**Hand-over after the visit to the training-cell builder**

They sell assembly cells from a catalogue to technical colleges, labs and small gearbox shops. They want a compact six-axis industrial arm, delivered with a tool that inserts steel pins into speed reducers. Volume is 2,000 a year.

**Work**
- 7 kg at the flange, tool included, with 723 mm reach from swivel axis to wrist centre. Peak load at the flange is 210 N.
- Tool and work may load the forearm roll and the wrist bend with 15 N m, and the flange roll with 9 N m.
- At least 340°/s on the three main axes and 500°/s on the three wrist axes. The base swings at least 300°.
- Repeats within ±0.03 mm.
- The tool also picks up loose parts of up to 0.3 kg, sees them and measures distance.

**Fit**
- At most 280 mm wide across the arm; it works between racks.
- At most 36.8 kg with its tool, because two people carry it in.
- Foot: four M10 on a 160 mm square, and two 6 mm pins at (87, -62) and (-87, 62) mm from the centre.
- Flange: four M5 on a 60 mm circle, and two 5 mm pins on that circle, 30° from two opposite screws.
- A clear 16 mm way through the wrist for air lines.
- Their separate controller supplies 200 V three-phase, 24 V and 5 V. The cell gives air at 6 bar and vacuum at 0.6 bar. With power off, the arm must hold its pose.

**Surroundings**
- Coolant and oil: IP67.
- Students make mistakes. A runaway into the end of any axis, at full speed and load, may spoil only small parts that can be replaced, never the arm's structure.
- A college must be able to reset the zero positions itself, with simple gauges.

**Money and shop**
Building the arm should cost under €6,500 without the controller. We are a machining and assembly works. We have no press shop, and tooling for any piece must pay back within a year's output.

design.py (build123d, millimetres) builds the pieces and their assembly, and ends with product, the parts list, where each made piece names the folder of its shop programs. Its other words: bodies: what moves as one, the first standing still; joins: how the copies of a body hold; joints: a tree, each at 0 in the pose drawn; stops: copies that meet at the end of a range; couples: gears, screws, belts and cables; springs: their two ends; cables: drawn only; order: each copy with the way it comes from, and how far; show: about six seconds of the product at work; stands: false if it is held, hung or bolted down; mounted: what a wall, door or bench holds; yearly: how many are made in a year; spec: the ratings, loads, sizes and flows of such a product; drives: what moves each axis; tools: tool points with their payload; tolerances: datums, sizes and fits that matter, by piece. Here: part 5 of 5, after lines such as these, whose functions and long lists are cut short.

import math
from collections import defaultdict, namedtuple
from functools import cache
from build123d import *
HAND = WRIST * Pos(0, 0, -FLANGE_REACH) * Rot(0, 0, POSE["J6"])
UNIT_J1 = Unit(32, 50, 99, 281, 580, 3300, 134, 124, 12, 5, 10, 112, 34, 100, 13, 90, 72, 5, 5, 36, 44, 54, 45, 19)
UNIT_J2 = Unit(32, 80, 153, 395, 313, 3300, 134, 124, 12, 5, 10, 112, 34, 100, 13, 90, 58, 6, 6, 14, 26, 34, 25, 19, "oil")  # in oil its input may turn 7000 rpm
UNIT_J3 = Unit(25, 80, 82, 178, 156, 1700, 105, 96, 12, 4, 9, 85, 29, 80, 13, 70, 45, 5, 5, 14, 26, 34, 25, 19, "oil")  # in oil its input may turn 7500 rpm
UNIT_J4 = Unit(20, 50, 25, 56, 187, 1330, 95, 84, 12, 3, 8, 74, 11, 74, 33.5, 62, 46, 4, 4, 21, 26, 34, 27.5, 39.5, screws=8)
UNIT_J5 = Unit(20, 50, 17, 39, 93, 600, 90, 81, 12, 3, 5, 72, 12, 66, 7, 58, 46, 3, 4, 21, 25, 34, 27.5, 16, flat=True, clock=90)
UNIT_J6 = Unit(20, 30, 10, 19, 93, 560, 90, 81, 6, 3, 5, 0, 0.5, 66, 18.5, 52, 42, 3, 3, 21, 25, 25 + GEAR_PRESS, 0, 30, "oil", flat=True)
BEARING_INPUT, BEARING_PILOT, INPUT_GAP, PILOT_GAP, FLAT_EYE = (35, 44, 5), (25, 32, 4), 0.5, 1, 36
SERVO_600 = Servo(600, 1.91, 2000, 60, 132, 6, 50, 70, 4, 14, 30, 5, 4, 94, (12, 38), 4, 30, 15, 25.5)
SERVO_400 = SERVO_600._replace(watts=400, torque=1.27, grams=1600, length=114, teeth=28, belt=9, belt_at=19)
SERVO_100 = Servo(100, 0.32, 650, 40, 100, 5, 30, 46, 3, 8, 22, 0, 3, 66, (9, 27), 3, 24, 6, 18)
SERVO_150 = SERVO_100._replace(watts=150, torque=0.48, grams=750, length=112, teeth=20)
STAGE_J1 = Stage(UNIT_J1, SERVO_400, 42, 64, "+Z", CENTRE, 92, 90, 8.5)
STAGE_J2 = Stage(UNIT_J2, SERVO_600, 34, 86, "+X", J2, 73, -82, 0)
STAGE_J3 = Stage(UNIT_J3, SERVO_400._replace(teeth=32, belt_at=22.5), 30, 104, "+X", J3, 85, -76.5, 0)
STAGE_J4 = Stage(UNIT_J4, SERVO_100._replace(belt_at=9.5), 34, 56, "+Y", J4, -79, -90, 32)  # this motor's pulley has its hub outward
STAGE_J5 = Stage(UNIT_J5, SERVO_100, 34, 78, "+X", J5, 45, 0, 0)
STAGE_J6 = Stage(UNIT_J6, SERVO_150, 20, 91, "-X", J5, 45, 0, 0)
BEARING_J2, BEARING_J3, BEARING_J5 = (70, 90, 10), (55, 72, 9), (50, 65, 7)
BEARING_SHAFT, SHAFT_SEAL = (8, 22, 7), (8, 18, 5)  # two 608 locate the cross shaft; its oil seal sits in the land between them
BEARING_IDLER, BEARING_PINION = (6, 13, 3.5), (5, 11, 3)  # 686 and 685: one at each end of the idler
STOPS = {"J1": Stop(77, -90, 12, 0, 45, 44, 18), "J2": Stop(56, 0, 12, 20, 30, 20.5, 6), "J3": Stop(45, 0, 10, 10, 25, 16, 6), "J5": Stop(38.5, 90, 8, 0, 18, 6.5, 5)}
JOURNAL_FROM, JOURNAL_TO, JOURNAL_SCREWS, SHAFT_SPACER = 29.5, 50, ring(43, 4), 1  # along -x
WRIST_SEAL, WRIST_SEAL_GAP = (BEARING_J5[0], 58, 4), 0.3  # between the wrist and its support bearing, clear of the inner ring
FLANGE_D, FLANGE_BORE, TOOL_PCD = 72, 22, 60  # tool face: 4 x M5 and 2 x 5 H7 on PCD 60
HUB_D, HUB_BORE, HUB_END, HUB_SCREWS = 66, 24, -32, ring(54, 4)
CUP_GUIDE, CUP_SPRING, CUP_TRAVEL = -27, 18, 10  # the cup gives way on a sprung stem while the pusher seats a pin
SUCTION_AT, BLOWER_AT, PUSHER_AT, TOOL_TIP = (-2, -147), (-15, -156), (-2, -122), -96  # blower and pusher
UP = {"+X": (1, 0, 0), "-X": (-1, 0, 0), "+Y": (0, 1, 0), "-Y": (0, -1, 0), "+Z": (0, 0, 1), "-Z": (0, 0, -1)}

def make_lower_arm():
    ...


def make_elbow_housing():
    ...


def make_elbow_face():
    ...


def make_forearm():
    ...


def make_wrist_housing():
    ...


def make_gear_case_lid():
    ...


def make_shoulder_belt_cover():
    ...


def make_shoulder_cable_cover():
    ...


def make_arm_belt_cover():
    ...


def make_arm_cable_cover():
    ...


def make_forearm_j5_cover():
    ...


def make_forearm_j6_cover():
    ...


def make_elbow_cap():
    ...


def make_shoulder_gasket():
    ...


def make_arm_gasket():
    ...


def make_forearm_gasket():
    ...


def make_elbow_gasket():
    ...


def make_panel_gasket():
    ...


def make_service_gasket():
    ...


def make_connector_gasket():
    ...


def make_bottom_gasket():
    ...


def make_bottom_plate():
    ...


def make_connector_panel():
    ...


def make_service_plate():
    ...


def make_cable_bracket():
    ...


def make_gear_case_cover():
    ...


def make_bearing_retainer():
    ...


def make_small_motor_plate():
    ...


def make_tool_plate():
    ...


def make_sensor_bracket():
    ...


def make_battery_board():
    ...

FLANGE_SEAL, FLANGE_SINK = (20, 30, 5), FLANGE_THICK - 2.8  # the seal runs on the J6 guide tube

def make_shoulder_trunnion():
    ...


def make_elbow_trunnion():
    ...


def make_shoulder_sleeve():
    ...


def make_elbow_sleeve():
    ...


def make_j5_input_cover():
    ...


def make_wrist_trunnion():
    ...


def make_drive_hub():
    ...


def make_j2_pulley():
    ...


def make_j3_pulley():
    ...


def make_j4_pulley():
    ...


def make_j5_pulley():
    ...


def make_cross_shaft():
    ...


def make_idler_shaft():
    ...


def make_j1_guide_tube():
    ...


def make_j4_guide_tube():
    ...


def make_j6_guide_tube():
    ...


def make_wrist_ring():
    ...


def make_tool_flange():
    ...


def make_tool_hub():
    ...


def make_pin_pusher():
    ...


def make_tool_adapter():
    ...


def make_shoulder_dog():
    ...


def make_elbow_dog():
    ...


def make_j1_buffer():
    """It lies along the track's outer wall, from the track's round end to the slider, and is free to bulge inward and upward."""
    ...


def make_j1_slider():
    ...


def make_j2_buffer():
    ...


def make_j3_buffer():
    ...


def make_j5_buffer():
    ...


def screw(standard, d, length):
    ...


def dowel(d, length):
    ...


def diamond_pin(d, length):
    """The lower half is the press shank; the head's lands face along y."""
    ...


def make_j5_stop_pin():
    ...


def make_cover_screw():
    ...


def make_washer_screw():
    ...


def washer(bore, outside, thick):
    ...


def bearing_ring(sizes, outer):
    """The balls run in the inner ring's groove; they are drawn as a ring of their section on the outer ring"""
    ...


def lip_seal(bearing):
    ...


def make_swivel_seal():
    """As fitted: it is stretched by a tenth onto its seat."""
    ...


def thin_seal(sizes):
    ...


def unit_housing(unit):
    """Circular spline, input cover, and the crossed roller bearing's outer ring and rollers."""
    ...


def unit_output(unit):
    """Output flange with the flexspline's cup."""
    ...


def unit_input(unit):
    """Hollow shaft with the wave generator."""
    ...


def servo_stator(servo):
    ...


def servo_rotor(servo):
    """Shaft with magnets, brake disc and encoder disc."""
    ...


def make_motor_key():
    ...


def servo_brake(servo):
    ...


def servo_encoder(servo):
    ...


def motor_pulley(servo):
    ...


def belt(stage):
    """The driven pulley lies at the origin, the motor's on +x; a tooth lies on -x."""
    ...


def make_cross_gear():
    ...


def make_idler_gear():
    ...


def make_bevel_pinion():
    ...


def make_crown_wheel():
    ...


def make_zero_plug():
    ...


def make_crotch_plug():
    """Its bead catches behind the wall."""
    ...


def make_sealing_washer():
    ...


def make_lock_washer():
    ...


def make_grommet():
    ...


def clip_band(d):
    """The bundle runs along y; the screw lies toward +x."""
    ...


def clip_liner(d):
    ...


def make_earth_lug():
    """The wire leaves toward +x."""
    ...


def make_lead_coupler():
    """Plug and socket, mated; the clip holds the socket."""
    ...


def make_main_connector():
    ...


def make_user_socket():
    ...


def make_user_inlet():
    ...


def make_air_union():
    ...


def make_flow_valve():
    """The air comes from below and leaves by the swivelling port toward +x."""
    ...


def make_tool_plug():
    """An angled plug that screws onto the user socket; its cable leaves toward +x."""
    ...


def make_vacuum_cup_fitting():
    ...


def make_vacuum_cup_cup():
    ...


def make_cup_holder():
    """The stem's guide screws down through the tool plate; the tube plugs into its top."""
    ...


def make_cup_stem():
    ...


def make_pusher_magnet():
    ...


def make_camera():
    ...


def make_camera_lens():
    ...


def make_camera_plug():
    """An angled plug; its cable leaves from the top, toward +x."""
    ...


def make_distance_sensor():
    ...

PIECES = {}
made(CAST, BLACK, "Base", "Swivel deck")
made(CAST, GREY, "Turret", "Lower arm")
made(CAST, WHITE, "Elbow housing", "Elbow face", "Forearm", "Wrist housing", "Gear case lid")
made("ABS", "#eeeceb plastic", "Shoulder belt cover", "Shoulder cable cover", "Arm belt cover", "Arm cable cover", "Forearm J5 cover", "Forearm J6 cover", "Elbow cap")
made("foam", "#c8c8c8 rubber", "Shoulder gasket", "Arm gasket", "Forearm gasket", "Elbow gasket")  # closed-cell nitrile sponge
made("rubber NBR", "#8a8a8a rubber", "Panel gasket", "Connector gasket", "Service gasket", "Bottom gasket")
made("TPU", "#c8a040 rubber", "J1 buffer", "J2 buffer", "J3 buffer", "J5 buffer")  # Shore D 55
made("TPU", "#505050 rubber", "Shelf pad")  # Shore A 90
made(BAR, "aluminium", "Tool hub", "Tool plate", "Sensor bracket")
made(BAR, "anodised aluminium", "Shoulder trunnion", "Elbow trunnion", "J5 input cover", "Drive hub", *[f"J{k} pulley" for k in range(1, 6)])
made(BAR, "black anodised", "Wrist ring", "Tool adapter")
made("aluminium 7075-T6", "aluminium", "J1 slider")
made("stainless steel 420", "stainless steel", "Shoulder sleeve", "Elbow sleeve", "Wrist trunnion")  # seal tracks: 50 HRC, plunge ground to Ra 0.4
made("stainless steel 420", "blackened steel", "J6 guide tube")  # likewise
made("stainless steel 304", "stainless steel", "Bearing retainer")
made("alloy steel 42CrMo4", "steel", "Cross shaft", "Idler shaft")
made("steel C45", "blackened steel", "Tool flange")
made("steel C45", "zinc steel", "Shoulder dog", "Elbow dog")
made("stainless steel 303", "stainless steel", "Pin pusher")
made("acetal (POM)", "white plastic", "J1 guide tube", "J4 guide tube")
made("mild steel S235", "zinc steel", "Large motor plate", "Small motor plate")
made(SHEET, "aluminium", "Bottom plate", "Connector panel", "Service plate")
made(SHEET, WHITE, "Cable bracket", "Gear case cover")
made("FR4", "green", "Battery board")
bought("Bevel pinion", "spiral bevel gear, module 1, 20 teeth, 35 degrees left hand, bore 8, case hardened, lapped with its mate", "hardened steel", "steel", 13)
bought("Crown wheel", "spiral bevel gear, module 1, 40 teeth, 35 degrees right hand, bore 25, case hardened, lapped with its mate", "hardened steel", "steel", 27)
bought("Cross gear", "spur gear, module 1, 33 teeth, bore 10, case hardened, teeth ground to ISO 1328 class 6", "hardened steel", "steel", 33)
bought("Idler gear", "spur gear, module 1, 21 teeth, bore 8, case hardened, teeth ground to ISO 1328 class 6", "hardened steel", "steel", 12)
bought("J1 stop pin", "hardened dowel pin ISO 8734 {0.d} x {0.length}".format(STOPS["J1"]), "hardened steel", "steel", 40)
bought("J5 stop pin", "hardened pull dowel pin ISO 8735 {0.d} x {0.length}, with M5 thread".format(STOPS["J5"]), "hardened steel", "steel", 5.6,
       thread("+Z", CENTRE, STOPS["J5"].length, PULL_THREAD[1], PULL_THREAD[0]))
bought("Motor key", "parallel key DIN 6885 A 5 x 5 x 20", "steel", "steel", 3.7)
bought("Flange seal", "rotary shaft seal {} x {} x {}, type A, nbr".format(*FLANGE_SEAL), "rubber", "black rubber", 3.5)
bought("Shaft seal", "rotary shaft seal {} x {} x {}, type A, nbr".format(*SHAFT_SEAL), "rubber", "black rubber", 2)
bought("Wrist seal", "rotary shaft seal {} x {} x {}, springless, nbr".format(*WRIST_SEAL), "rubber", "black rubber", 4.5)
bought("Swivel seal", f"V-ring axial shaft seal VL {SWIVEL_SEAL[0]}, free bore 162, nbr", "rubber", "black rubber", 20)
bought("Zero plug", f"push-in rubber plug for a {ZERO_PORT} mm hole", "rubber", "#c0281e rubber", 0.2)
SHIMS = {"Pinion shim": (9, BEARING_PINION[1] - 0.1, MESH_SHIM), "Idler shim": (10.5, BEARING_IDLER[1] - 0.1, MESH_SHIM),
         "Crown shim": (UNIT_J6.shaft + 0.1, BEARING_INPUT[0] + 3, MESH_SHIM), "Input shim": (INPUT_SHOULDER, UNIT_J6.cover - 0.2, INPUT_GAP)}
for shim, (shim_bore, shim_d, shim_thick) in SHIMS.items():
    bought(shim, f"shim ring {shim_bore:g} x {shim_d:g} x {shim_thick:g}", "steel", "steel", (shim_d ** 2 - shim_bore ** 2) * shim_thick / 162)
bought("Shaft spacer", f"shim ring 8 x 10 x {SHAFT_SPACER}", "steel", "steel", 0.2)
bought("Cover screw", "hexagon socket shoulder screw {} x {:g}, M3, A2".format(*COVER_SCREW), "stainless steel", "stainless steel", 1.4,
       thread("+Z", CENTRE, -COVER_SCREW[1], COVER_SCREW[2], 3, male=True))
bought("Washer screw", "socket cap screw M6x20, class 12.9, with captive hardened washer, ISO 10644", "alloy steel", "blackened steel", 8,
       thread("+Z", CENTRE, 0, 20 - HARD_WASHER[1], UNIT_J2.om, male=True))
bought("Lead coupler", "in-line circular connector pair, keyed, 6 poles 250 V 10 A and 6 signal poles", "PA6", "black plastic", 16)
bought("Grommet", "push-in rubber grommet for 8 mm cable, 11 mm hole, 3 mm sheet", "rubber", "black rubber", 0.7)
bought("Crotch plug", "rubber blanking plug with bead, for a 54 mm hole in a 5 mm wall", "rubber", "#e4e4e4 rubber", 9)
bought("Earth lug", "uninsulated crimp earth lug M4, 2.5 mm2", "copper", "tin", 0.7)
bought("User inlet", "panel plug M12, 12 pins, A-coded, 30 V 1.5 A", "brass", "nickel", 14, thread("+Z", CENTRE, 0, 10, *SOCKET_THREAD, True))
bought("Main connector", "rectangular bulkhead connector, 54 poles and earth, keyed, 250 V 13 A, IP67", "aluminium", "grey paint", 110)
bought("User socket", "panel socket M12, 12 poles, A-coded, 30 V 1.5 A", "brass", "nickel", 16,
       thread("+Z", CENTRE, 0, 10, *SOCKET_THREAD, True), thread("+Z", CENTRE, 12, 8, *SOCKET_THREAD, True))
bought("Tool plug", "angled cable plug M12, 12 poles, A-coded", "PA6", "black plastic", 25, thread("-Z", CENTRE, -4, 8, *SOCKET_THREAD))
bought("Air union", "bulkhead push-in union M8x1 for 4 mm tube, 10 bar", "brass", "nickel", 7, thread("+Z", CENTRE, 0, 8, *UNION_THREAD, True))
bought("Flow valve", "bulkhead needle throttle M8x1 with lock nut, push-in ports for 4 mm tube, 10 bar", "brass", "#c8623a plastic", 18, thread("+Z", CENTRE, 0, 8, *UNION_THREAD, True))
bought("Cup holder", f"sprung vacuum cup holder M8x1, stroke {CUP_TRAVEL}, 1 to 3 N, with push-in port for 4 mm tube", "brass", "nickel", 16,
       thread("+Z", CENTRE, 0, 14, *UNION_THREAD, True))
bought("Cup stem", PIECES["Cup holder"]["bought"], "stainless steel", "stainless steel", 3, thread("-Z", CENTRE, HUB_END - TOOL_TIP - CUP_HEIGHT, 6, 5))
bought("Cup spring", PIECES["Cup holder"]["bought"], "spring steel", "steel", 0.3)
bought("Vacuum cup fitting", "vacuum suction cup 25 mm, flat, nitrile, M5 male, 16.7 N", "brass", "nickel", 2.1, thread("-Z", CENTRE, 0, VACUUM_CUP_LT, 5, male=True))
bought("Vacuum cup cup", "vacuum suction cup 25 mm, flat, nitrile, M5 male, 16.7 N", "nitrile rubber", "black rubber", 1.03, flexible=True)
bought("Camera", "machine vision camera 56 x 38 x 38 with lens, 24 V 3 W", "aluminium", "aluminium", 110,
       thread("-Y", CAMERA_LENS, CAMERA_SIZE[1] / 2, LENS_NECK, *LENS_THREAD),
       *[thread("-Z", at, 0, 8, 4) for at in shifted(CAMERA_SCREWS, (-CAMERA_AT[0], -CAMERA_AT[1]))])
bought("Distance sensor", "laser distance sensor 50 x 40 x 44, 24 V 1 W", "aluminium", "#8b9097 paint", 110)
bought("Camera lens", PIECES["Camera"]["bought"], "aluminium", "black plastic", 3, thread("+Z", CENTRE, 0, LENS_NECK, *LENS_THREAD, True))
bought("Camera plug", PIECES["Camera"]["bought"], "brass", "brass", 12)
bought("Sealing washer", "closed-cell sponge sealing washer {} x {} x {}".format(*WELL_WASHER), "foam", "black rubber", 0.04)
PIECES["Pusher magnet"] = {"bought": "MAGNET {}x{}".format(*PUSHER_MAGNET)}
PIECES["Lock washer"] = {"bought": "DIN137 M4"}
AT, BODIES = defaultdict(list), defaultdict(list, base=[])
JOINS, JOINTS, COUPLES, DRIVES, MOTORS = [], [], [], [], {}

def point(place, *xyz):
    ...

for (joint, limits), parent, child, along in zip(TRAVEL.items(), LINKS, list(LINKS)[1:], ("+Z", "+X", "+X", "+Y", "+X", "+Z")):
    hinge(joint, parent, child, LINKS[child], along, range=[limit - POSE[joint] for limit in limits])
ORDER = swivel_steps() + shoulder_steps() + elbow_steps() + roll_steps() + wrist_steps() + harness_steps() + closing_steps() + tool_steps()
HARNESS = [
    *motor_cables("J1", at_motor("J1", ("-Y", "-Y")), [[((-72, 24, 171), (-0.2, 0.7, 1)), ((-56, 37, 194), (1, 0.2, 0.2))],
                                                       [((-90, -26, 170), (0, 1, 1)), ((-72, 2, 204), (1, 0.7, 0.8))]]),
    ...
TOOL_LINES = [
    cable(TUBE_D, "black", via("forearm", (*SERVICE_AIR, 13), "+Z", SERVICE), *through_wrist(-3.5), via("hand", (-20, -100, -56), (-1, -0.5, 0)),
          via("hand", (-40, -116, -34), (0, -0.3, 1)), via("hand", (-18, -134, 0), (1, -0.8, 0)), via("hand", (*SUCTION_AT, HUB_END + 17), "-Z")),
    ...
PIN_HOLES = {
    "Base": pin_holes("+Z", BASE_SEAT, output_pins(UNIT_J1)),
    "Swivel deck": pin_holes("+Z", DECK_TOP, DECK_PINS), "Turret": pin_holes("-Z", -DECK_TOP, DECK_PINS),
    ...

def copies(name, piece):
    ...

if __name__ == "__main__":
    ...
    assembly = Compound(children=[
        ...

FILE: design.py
        *copies("J1 buffer", make_j1_buffer()),  # J1 buffer
        *copies("J1 slider", make_j1_slider()),  # J1 slider
        *copies("J1 guide tube", make_j1_guide_tube()),  # J1 guide tube
        *copies("J2 pulley", make_j2_pulley()),  # J2 pulley
        *copies("Shoulder trunnion", make_shoulder_trunnion()),  # Shoulder trunnion
        *copies("Shoulder sleeve", make_shoulder_sleeve()),  # Shoulder sleeve
        *copies("J2 buffer", make_j2_buffer()),  # J2 buffer
        *copies("Shoulder dog", make_shoulder_dog()),  # Shoulder dog
        *copies("Lower arm", make_lower_arm()),  # Lower arm
        *copies("J3 pulley", make_j3_pulley()),  # J3 pulley
        *copies("Elbow trunnion", make_elbow_trunnion()),  # Elbow trunnion
        *copies("Elbow sleeve", make_elbow_sleeve()),  # Elbow sleeve
        *copies("J3 buffer", make_j3_buffer()),  # J3 buffer
        *copies("Elbow dog", make_elbow_dog()),  # Elbow dog
        *copies("Elbow housing", make_elbow_housing()),  # Elbow housing
        *copies("J4 pulley", make_j4_pulley()),  # J4 pulley
        *copies("Elbow face", make_elbow_face()),  # Elbow face
        *copies("Small motor plate", make_small_motor_plate()),  # Small motor plate
        *copies("Forearm", make_forearm()),  # Forearm
        *copies("J4 guide tube", make_j4_guide_tube()),  # J4 guide tube
        *copies("Idler shaft", make_idler_shaft()),  # Idler shaft
        *copies("Gear case lid", make_gear_case_lid()),  # Gear case lid
        *copies("J5 buffer", make_j5_buffer()),  # J5 buffer
        *copies("Tool flange", make_tool_flange()),  # Tool flange
        *copies("Wrist housing", make_wrist_housing()),  # Wrist housing
        *copies("Wrist ring", make_wrist_ring()),  # Wrist ring
        *copies("J6 guide tube", make_j6_guide_tube()),  # J6 guide tube
        *copies("Gear case cover", make_gear_case_cover()),  # Gear case cover
        *copies("Wrist trunnion", make_wrist_trunnion()),  # Wrist trunnion
        *copies("Cross shaft", make_cross_shaft()),  # Cross shaft
        *copies("J5 pulley", make_j5_pulley()),  # J5 pulley
        *copies("Drive hub", make_drive_hub()),  # Drive hub
        *copies("J5 input cover", make_j5_input_cover()),  # J5 input cover
        *copies("Bearing retainer", make_bearing_retainer()),  # Bearing retainer
        *copies("Connector panel", make_connector_panel()),  # Connector panel
        *copies("Connector gasket", make_connector_gasket()),  # Connector gasket
        *copies("Service plate", make_service_plate()),  # Service plate
        *copies("Battery board", make_battery_board()),  # Battery board
        *copies("Panel gasket", make_panel_gasket()),  # Panel gasket
        *copies("Bottom gasket", make_bottom_gasket()),  # Bottom gasket
        *copies("Bottom plate", make_bottom_plate()),  # Bottom plate
        *copies("Service gasket", make_service_gasket()),  # Service gasket
        *copies("Cable bracket", make_cable_bracket()),  # Cable bracket
        *copies("Shoulder gasket", make_shoulder_gasket()),  # Shoulder gasket
        *copies("Shoulder belt cover", make_shoulder_belt_cover()),  # Shoulder belt cover
        *copies("Shoulder cable cover", make_shoulder_cable_cover()),  # Shoulder cable cover
        *copies("Arm gasket", make_arm_gasket()),  # Arm gasket
        *copies("Arm belt cover", make_arm_belt_cover()),  # Arm belt cover
        *copies("Arm cable cover", make_arm_cable_cover()),  # Arm cable cover
        *copies("Forearm gasket", make_forearm_gasket()),  # Forearm gasket
        *copies("Forearm J5 cover", make_forearm_j5_cover()),  # Forearm J5 cover
        *copies("Forearm J6 cover", make_forearm_j6_cover()),  # Forearm J6 cover
        *copies("Elbow gasket", make_elbow_gasket()),  # Elbow gasket
        *copies("Elbow cap", make_elbow_cap()),  # Elbow cap
        *copies("Tool hub", make_tool_hub()),  # Tool hub
        *copies("Tool adapter", make_tool_adapter()),  # Tool adapter
        *copies("Tool plate", make_tool_plate()),  # Tool plate
        *copies("Sensor bracket", make_sensor_bracket()),  # Sensor bracket
        *copies("Pin pusher", make_pin_pusher()),  # Pin pusher
        *copies("J1 reducer housing", unit_housing(UNIT_J1)),  # J1 reducer housing
        *copies("J1 reducer flexspline", unit_output(UNIT_J1)),  # J1 reducer flexspline
        *copies("J1 reducer wave generator", unit_input(UNIT_J1)),  # J1 reducer wave generator
        *copies("J1 stop pin", dowel(STOPS["J1"].d, STOPS["J1"].length)),  # J1 stop pin
        *copies("Cable clip 17 band", clip_band(17)),  # Cable clip 17 band
        *copies("Cable clip 17 liner", clip_liner(17)),  # Cable clip 17 liner
        *copies("Servo 400 W stator", servo_stator(SERVO_400)),  # Servo 400 W stator
        *copies("Servo 400 W rotor", servo_rotor(SERVO_400)),  # Servo 400 W rotor
        *copies("Servo 400 W brake", servo_brake(SERVO_400)),  # Servo 400 W brake
        *copies("Servo 400 W encoder", servo_encoder(SERVO_400)),  # Servo 400 W encoder
        *copies("Motor key", make_motor_key()),  # Motor key
        *copies("Pulley 28T", motor_pulley(SERVO_400)),  # Pulley 28T
        *copies("J1 belt", belt(STAGE_J1)),  # J1 belt
        *copies("Swivel seal", make_swivel_seal()),  # Swivel seal
        *copies("J2 reducer housing", unit_housing(UNIT_J2)),  # J2 reducer housing
        *copies("J2 reducer flexspline", unit_output(UNIT_J2)),  # J2 reducer flexspline
        *copies("J2 reducer wave generator", unit_input(UNIT_J2)),  # J2 reducer wave generator
        *copies("Shoulder bearing outer ring", bearing_ring(BEARING_J2, outer=True)),  # Shoulder bearing outer ring
        *copies("Shoulder bearing inner ring", bearing_ring(BEARING_J2, outer=False)),  # Shoulder bearing inner ring
        *copies("Shoulder seal", lip_seal(BEARING_J2)),  # Shoulder seal
        *copies("Zero plug", make_zero_plug()),  # Zero plug
        *copies("Servo 600 W stator", servo_stator(SERVO_600)),  # Servo 600 W stator
        *copies("Servo 600 W rotor", servo_rotor(SERVO_600)),  # Servo 600 W rotor
        *copies("Servo 600 W brake", servo_brake(SERVO_600)),  # Servo 600 W brake
        *copies("Servo 600 W encoder", servo_encoder(SERVO_600)),  # Servo 600 W encoder
        *copies("Pulley 30T", motor_pulley(SERVO_600)),  # Pulley 30T
        *copies("J2 belt", belt(STAGE_J2)),  # J2 belt
        *copies("J3 reducer housing", unit_housing(UNIT_J3)),  # J3 reducer housing
        *copies("J3 reducer flexspline", unit_output(UNIT_J3)),  # J3 reducer flexspline
        *copies("J3 reducer wave generator", unit_input(UNIT_J3)),  # J3 reducer wave generator
        *copies("Elbow bearing outer ring", bearing_ring(BEARING_J3, outer=True)),  # Elbow bearing outer ring
        *copies("Elbow bearing inner ring", bearing_ring(BEARING_J3, outer=False)),  # Elbow bearing inner ring
        *copies("Elbow seal", lip_seal(BEARING_J3)),  # Elbow seal
        *copies("Pulley 32T", motor_pulley(STAGE_J3.servo)),  # Pulley 32T
        *copies("J3 belt", belt(STAGE_J3)),  # J3 belt
        *copies("J4 reducer housing", unit_housing(UNIT_J4)),  # J4 reducer housing
        *copies("J4 reducer flexspline", unit_output(UNIT_J4)),  # J4 reducer flexspline
        *copies("J4 reducer wave generator", unit_input(UNIT_J4)),  # J4 reducer wave generator
        *copies("Flat reducer housing", unit_housing(UNIT_J5)),  # Flat reducer housing
        *copies("Flat reducer flexspline", unit_output(UNIT_J5)),  # Flat reducer flexspline
        *copies("Flat reducer wave generator", unit_input(UNIT_J5)),  # Flat reducer wave generator
        *copies("J5 pilot bearing outer ring", bearing_ring(BEARING_PILOT, outer=True)),  # J5 pilot bearing outer ring
        *copies("J5 pilot bearing inner ring", bearing_ring(BEARING_PILOT, outer=False)),  # J5 pilot bearing inner ring
        *copies("J5 input bearing outer ring", bearing_ring(BEARING_INPUT, outer=True)),  # J5 input bearing outer ring
        *copies("J5 input bearing inner ring", bearing_ring(BEARING_INPUT, outer=False)),  # J5 input bearing inner ring
        *copies("Servo 100 W stator", servo_stator(SERVO_100)),  # Servo 100 W stator
        *copies("Servo 100 W rotor", servo_rotor(SERVO_100)),  # Servo 100 W rotor
        *copies("Servo 100 W brake", servo_brake(SERVO_100)),  # Servo 100 W brake
        *copies("Servo 100 W encoder", servo_encoder(SERVO_100)),  # Servo 100 W encoder
        *copies("Pulley 24T", motor_pulley(SERVO_100)),  # Pulley 24T
        *copies("J4 belt", belt(STAGE_J4)),  # J4 belt
        *copies("Cable clip 12 band", clip_band(12)),  # Cable clip 12 band
        *copies("Cable clip 12 liner", clip_liner(12)),  # Cable clip 12 liner
        *copies("Crotch plug", make_crotch_plug()),  # Crotch plug
        *copies("J6 reducer housing", unit_housing(UNIT_J6)),  # J6 reducer housing
        *copies("J6 reducer flexspline", unit_output(UNIT_J6)),  # J6 reducer flexspline
        *copies("J6 reducer wave generator", unit_input(UNIT_J6)),  # J6 reducer wave generator
        *copies("J6 pilot bearing outer ring", bearing_ring(BEARING_PILOT, outer=True)),  # J6 pilot bearing outer ring
        *copies("J6 pilot bearing inner ring", bearing_ring(BEARING_PILOT, outer=False)),  # J6 pilot bearing inner ring
        *copies("J6 input bearing outer ring", bearing_ring(BEARING_INPUT, outer=True)),  # J6 input bearing outer ring
        *copies("J6 input bearing inner ring", bearing_ring(BEARING_INPUT, outer=False)),  # J6 input bearing inner ring
        *copies("Crown wheel", make_crown_wheel()),  # Crown wheel
        *copies("Bevel pinion", make_bevel_pinion()),  # Bevel pinion
        *copies("Idler gear", make_idler_gear()),  # Idler gear
        *copies("Cross gear", make_cross_gear()),  # Cross gear
        *copies("Pinion bearing outer ring", bearing_ring(BEARING_PINION, outer=True)),  # Pinion bearing outer ring
        *copies("Pinion bearing inner ring", bearing_ring(BEARING_PINION, outer=False)),  # Pinion bearing inner ring
        *copies("Idler bearing outer ring", bearing_ring(BEARING_IDLER, outer=True)),  # Idler bearing outer ring
        *copies("Idler bearing inner ring", bearing_ring(BEARING_IDLER, outer=False)),  # Idler bearing inner ring
        *copies("Idler shim", washer(*SHIMS["Idler shim"])),  # Idler shim
        *copies("Pinion shim", washer(*SHIMS["Pinion shim"])),  # Pinion shim
        *copies("Crown shim", washer(*SHIMS["Crown shim"])),  # Crown shim
        *copies("Input shim", washer(*SHIMS["Input shim"])),  # Input shim
        *copies("Flange seal", thin_seal(FLANGE_SEAL)),  # Flange seal
        *copies("Shaft seal", thin_seal(SHAFT_SEAL)),  # Shaft seal
        *copies("Gear bearing outer ring", bearing_ring(BEARING_SHAFT, outer=True)),  # Gear bearing outer ring
        *copies("Gear bearing inner ring", bearing_ring(BEARING_SHAFT, outer=False)),  # Gear bearing inner ring
        *copies("Shaft bearing outer ring", bearing_ring(BEARING_SHAFT, outer=True)),  # Shaft bearing outer ring
        *copies("Shaft bearing inner ring", bearing_ring(BEARING_SHAFT, outer=False)),  # Shaft bearing inner ring
        *copies("Shaft spacer", washer(BEARING_SHAFT[0] + 0.1, 10, SHAFT_SPACER)),  # Shaft spacer
        *copies("Pulley 20T", motor_pulley(SERVO_150)),  # Pulley 20T
        *copies("Wrist seal", thin_seal(WRIST_SEAL)),  # Wrist seal
        *copies("Wrist bearing outer ring", bearing_ring(BEARING_J5, outer=True)),  # Wrist bearing outer ring
        *copies("Wrist bearing inner ring", bearing_ring(BEARING_J5, outer=False)),  # Wrist bearing inner ring
        *copies("J5 stop pin", make_j5_stop_pin()),  # J5 stop pin
        *copies("J5 belt", belt(STAGE_J5)),  # J5 belt
        *copies("Servo 150 W stator", servo_stator(SERVO_150)),  # Servo 150 W stator
        *copies("Servo 150 W rotor", servo_rotor(SERVO_150)),  # Servo 150 W rotor
        *copies("Servo 150 W brake", servo_brake(SERVO_150)),  # Servo 150 W brake
        *copies("Servo 150 W encoder", servo_encoder(SERVO_150)),  # Servo 150 W encoder
        *copies("J6 belt", belt(STAGE_J6)),  # J6 belt
        *copies("Cable clip 16 band", clip_band(16)),  # Cable clip 16 band
        *copies("Cable clip 16 liner", clip_liner(16)),  # Cable clip 16 liner
        *copies("Cable clip 14 band", clip_band(14)),  # Cable clip 14 band
        *copies("Cable clip 14 liner", clip_liner(14)),  # Cable clip 14 liner
        *copies("Lead coupler", make_lead_coupler()),  # Lead coupler
        *copies("Earth lug", make_earth_lug()),  # Earth lug
        *copies("Lock washer", make_lock_washer()),  # Lock washer
        *copies("Main connector", make_main_connector()),  # Main connector
        *copies("User inlet", make_user_inlet()),  # User inlet
        *copies("Air union", make_air_union()),  # Air union
        *copies("User socket", make_user_socket()),  # User socket
        *copies("Flow valve", make_flow_valve()),  # Flow valve
        *copies("Grommet", make_grommet()),  # Grommet
        *copies("Tool plug", make_tool_plug()),  # Tool plug
        *copies("Sealing washer", make_sealing_washer()),  # Sealing washer
        *copies("Camera", make_camera()),  # Camera
        *copies("Camera lens", make_camera_lens()),  # Camera lens
        *copies("Camera plug", make_camera_plug()),  # Camera plug
        *copies("Cup holder", make_cup_holder()),  # Cup holder
        *copies("Cup stem", make_cup_stem()),  # Cup stem
        *copies("Cup spring", washer(4.6, 5.4, CUP_SPRING)),  # Cup spring
        *copies("Distance sensor", make_distance_sensor()),  # Distance sensor
        *copies("Pusher magnet", make_pusher_magnet()),  # Pusher magnet
        *copies("Vacuum cup fitting", make_vacuum_cup_fitting()),  # Vacuum cup fitting
        *copies("Vacuum cup cup", make_vacuum_cup_cup()),  # Vacuum cup cup
        *copies("Bright button screw M5x12", screw("ISO7380", 5, 12)),  # Bright button screw M5x12
        *copies("Bright cap screw M3x10", screw("ISO4762", 3, 10)),  # Bright cap screw M3x10
        *copies("Bright cap screw M3x6", screw("ISO4762", 3, 6)),  # Bright cap screw M3x6
        *copies("Bright cap screw M3x8", screw("ISO4762", 3, 8)),  # Bright cap screw M3x8
        *copies("Bright cap screw M4x12", screw("ISO4762", 4, 12)),  # Bright cap screw M4x12
        *copies("Bright cap screw M5x16", screw("ISO4762", 5, 16)),  # Bright cap screw M5x16
        *copies("Bright cap screw M5x8", screw("ISO4762", 5, 8)),  # Bright cap screw M5x8
        *copies("Bright set screw M5x16", screw("ISO4026", 5, 16)),  # Bright set screw M5x16
        *copies("Button screw M3x18", screw("ISO7380", 3, 18)),  # Button screw M3x18
        *copies("Button screw M4x10", screw("ISO7380", 4, 10)),  # Button screw M4x10
        *copies("Cap screw M3x10", screw("ISO4762", 3, 10)),  # Cap screw M3x10
        *copies("Cap screw M3x12", screw("ISO4762", 3, 12)),  # Cap screw M3x12
        *copies("Cap screw M3x14", screw("ISO4762", 3, 14)),  # Cap screw M3x14
        *copies("Cap screw M3x16", screw("ISO4762", 3, 16)),  # Cap screw M3x16
        *copies("Cap screw M3x18", screw("ISO4762", 3, 18)),  # Cap screw M3x18
        *copies("Cap screw M3x6", screw("ISO4762", 3, 6)),  # Cap screw M3x6
        *copies("Cap screw M3x8", screw("ISO4762", 3, 8)),  # Cap screw M3x8
        *copies("Cap screw M4x10", screw("ISO4762", 4, 10)),  # Cap screw M4x10
        *copies("Cap screw M4x12", screw("ISO4762", 4, 12)),  # Cap screw M4x12
        *copies("Cap screw M4x16", screw("ISO4762", 4, 16)),  # Cap screw M4x16
        *copies("Cap screw M4x6", screw("ISO4762", 4, 6)),  # Cap screw M4x6
        *copies("Cap screw M4x8", screw("ISO4762", 4, 8)),  # Cap screw M4x8
        *copies("Cap screw M5x12", screw("ISO4762", 5, 12)),  # Cap screw M5x12
        *copies("Cap screw M5x16", screw("ISO4762", 5, 16)),  # Cap screw M5x16
        *copies("Cap screw M5x18", screw("ISO4762", 5, 18)),  # Cap screw M5x18
        *copies("Cap screw M5x8", screw("ISO4762", 5, 8)),  # Cap screw M5x8
        *copies("Cap screw M6x20", screw("ISO4762", 6, 20)),  # Cap screw M6x20
        *copies("Countersunk screw M4x16", screw("ISO10642", 4, 16)),  # Countersunk screw M4x16
        *copies("Countersunk screw M6x16", screw("ISO10642", 6, 16)),  # Countersunk screw M6x16
        *copies("Cover screw", make_cover_screw()),  # Cover screw
        *copies("Diamond pin 3x8", diamond_pin(3, 8)),  # Diamond pin 3x8
        *copies("Diamond pin 4x10", diamond_pin(4, 10)),  # Diamond pin 4x10
        *copies("Diamond pin 5x10", diamond_pin(5, 10)),  # Diamond pin 5x10
        *copies("Diamond pin 5x12", diamond_pin(5, 12)),  # Diamond pin 5x12
        *copies("Diamond pin 6x14", diamond_pin(6, 14)),  # Diamond pin 6x14
        *copies("Diamond pin 6x16", diamond_pin(6, 16)),  # Diamond pin 6x16
        *copies("Dowel 4x10", dowel(4, 10)),  # Dowel 4x10
        *copies("Dowel 5x10", dowel(5, 10)),  # Dowel 5x10
        *copies("Dowel 6x16", dowel(6, 16)),  # Dowel 6x16
        *copies("Set screw M4x6", screw("ISO4026", 4, 6)),  # Set screw M4x6
        *copies("Set screw M5x6", screw("ISO4026", 5, 6)),  # Set screw M5x6
        *copies("Set screw M6x6", screw("ISO4026", 6, 6)),  # Set screw M6x6
        *copies("Washer screw", make_washer_screw()),  # Washer screw
    ])

product = {
    "name": "Compact six-axis industrial arm, 7 kg, 723 mm, with pin-inserting tool",
    "yearly": 2000,
    "pieces": PIECES, "bodies": BODIES, "joins": JOINS, "joints": JOINTS, "couples": COUPLES, "drives": DRIVES, "order": ORDER,
    "stops": [{"joint": "cup", "at": at, "between": ["Cup stem-1", "Cup holder-1"]} for at in (0, CUP_TRAVEL)],
    "springs": [{"copy": "Cup spring-1", "from": ["hand", point(HAND, *SUCTION_AT, HUB_END + CUP_GUIDE)],
                 "to": ["cup", point(HAND, *SUCTION_AT, HUB_END + CUP_GUIDE - CUP_SPRING)]}],
    "tools": [{"on": "Tool flange-1", "at": point(HAND, 0, 0, 0), "payload_kg": 7}],
    # All rails come from the controller's cabinet, through the main connector or the user inlet:
    #   200 V three-phase, one amplifier a motor: J2 3.6 A (11 peak), J1 and J3 2.6 A (9), J4 and J5 1.1 A (3.9), J6 1.6 A (4.8); orange cables, with earth
    #   24 V brake release, 0.35 A each, from the controller's brake outputs: a pair in each orange cable
    #   5 V encoder supply, 0.6 A, and six RS-485 pairs: dark trunk to the battery board and its fuse, then a dark cable to each encoder
    #   3.6 V encoder backup, 0.2 mA, from the board's 2.6 Ah lithium cell, behind a resistor and a diode: a pair in each dark cable
    #   protective earth: green wires from the main connector to studs in base, turret, lower arm, elbow and forearm
    #   24 V user supply, 0.5 A, and signals: grey cable to the forearm's socket, black cable on to distance sensor and camera
    #   vacuum: blue tube to the forearm's union, black tube on to the suction cup
    #   air, 6 bar: blue tube to the forearm's throttle, black tube on to the blower beside the cup; the cell's valves switch both lines
    # The controller fuses every rail, and each amplifier trips on its motor's overload.
    # The stop buttons on controller and pendant drop the contactors of the 200 V and brake rails, and the brakes close.
    "cables": HARNESS + TOOL_LINES,
    # The ranges are the bare arm's. With this long tool and its outer cables the controller limits J5 and J6 further
    "show": [{"move": {"J1": 60, "J2": 50, "J3": -25, "J5": -25, "J6": 50}, "seconds": 1.1},
             {"move": {"J2": 68, "J3": -15, "J5": -53}, "seconds": 0.6},
             {"move": {"J1": 0, "J2": 20, "J3": -45, "J4": 90, "J5": -130, "J6": -90}, "seconds": 1.3},
             {"move": {"J1": -55, "J2": 55, "J3": -35, "J4": 0, "J5": -20, "J6": -55}, "seconds": 1.3},
             {"move": {"J2": 70, "J3": -25, "J5": -45}, "seconds": 0.6},
             {"move": {"J1": 0, "J2": 0, "J3": 0, "J5": 0, "J6": 0}, "seconds": 1.2}],
    "tolerances": {name: {"features": holes} for name, holes in PIN_HOLES.items()},
    "stands": False, "mounted": ["Base-1"],
    "spec": {"grams": 36800, "volts": 200, "ip": 67, "mates": [["Tool flange-1", f"PCD {TOOL_PCD}"]],
             "loads": [{"on": "Tool flange-1", "newtons": 210, "way": UP["-Z"], "at": point(HAND, 0, 0, 0)}],  # the payload at 3 g
             # The cup's line works at 0.6 bar below the air outside
             "flows": [{"of": "air", "bar": 0.6, "in": point(HAND, *SUCTION_AT, HUB_END + 14), "out": point(HAND, *SUCTION_AT, TOOL_TIP + 6), "bore": 2}]},
}
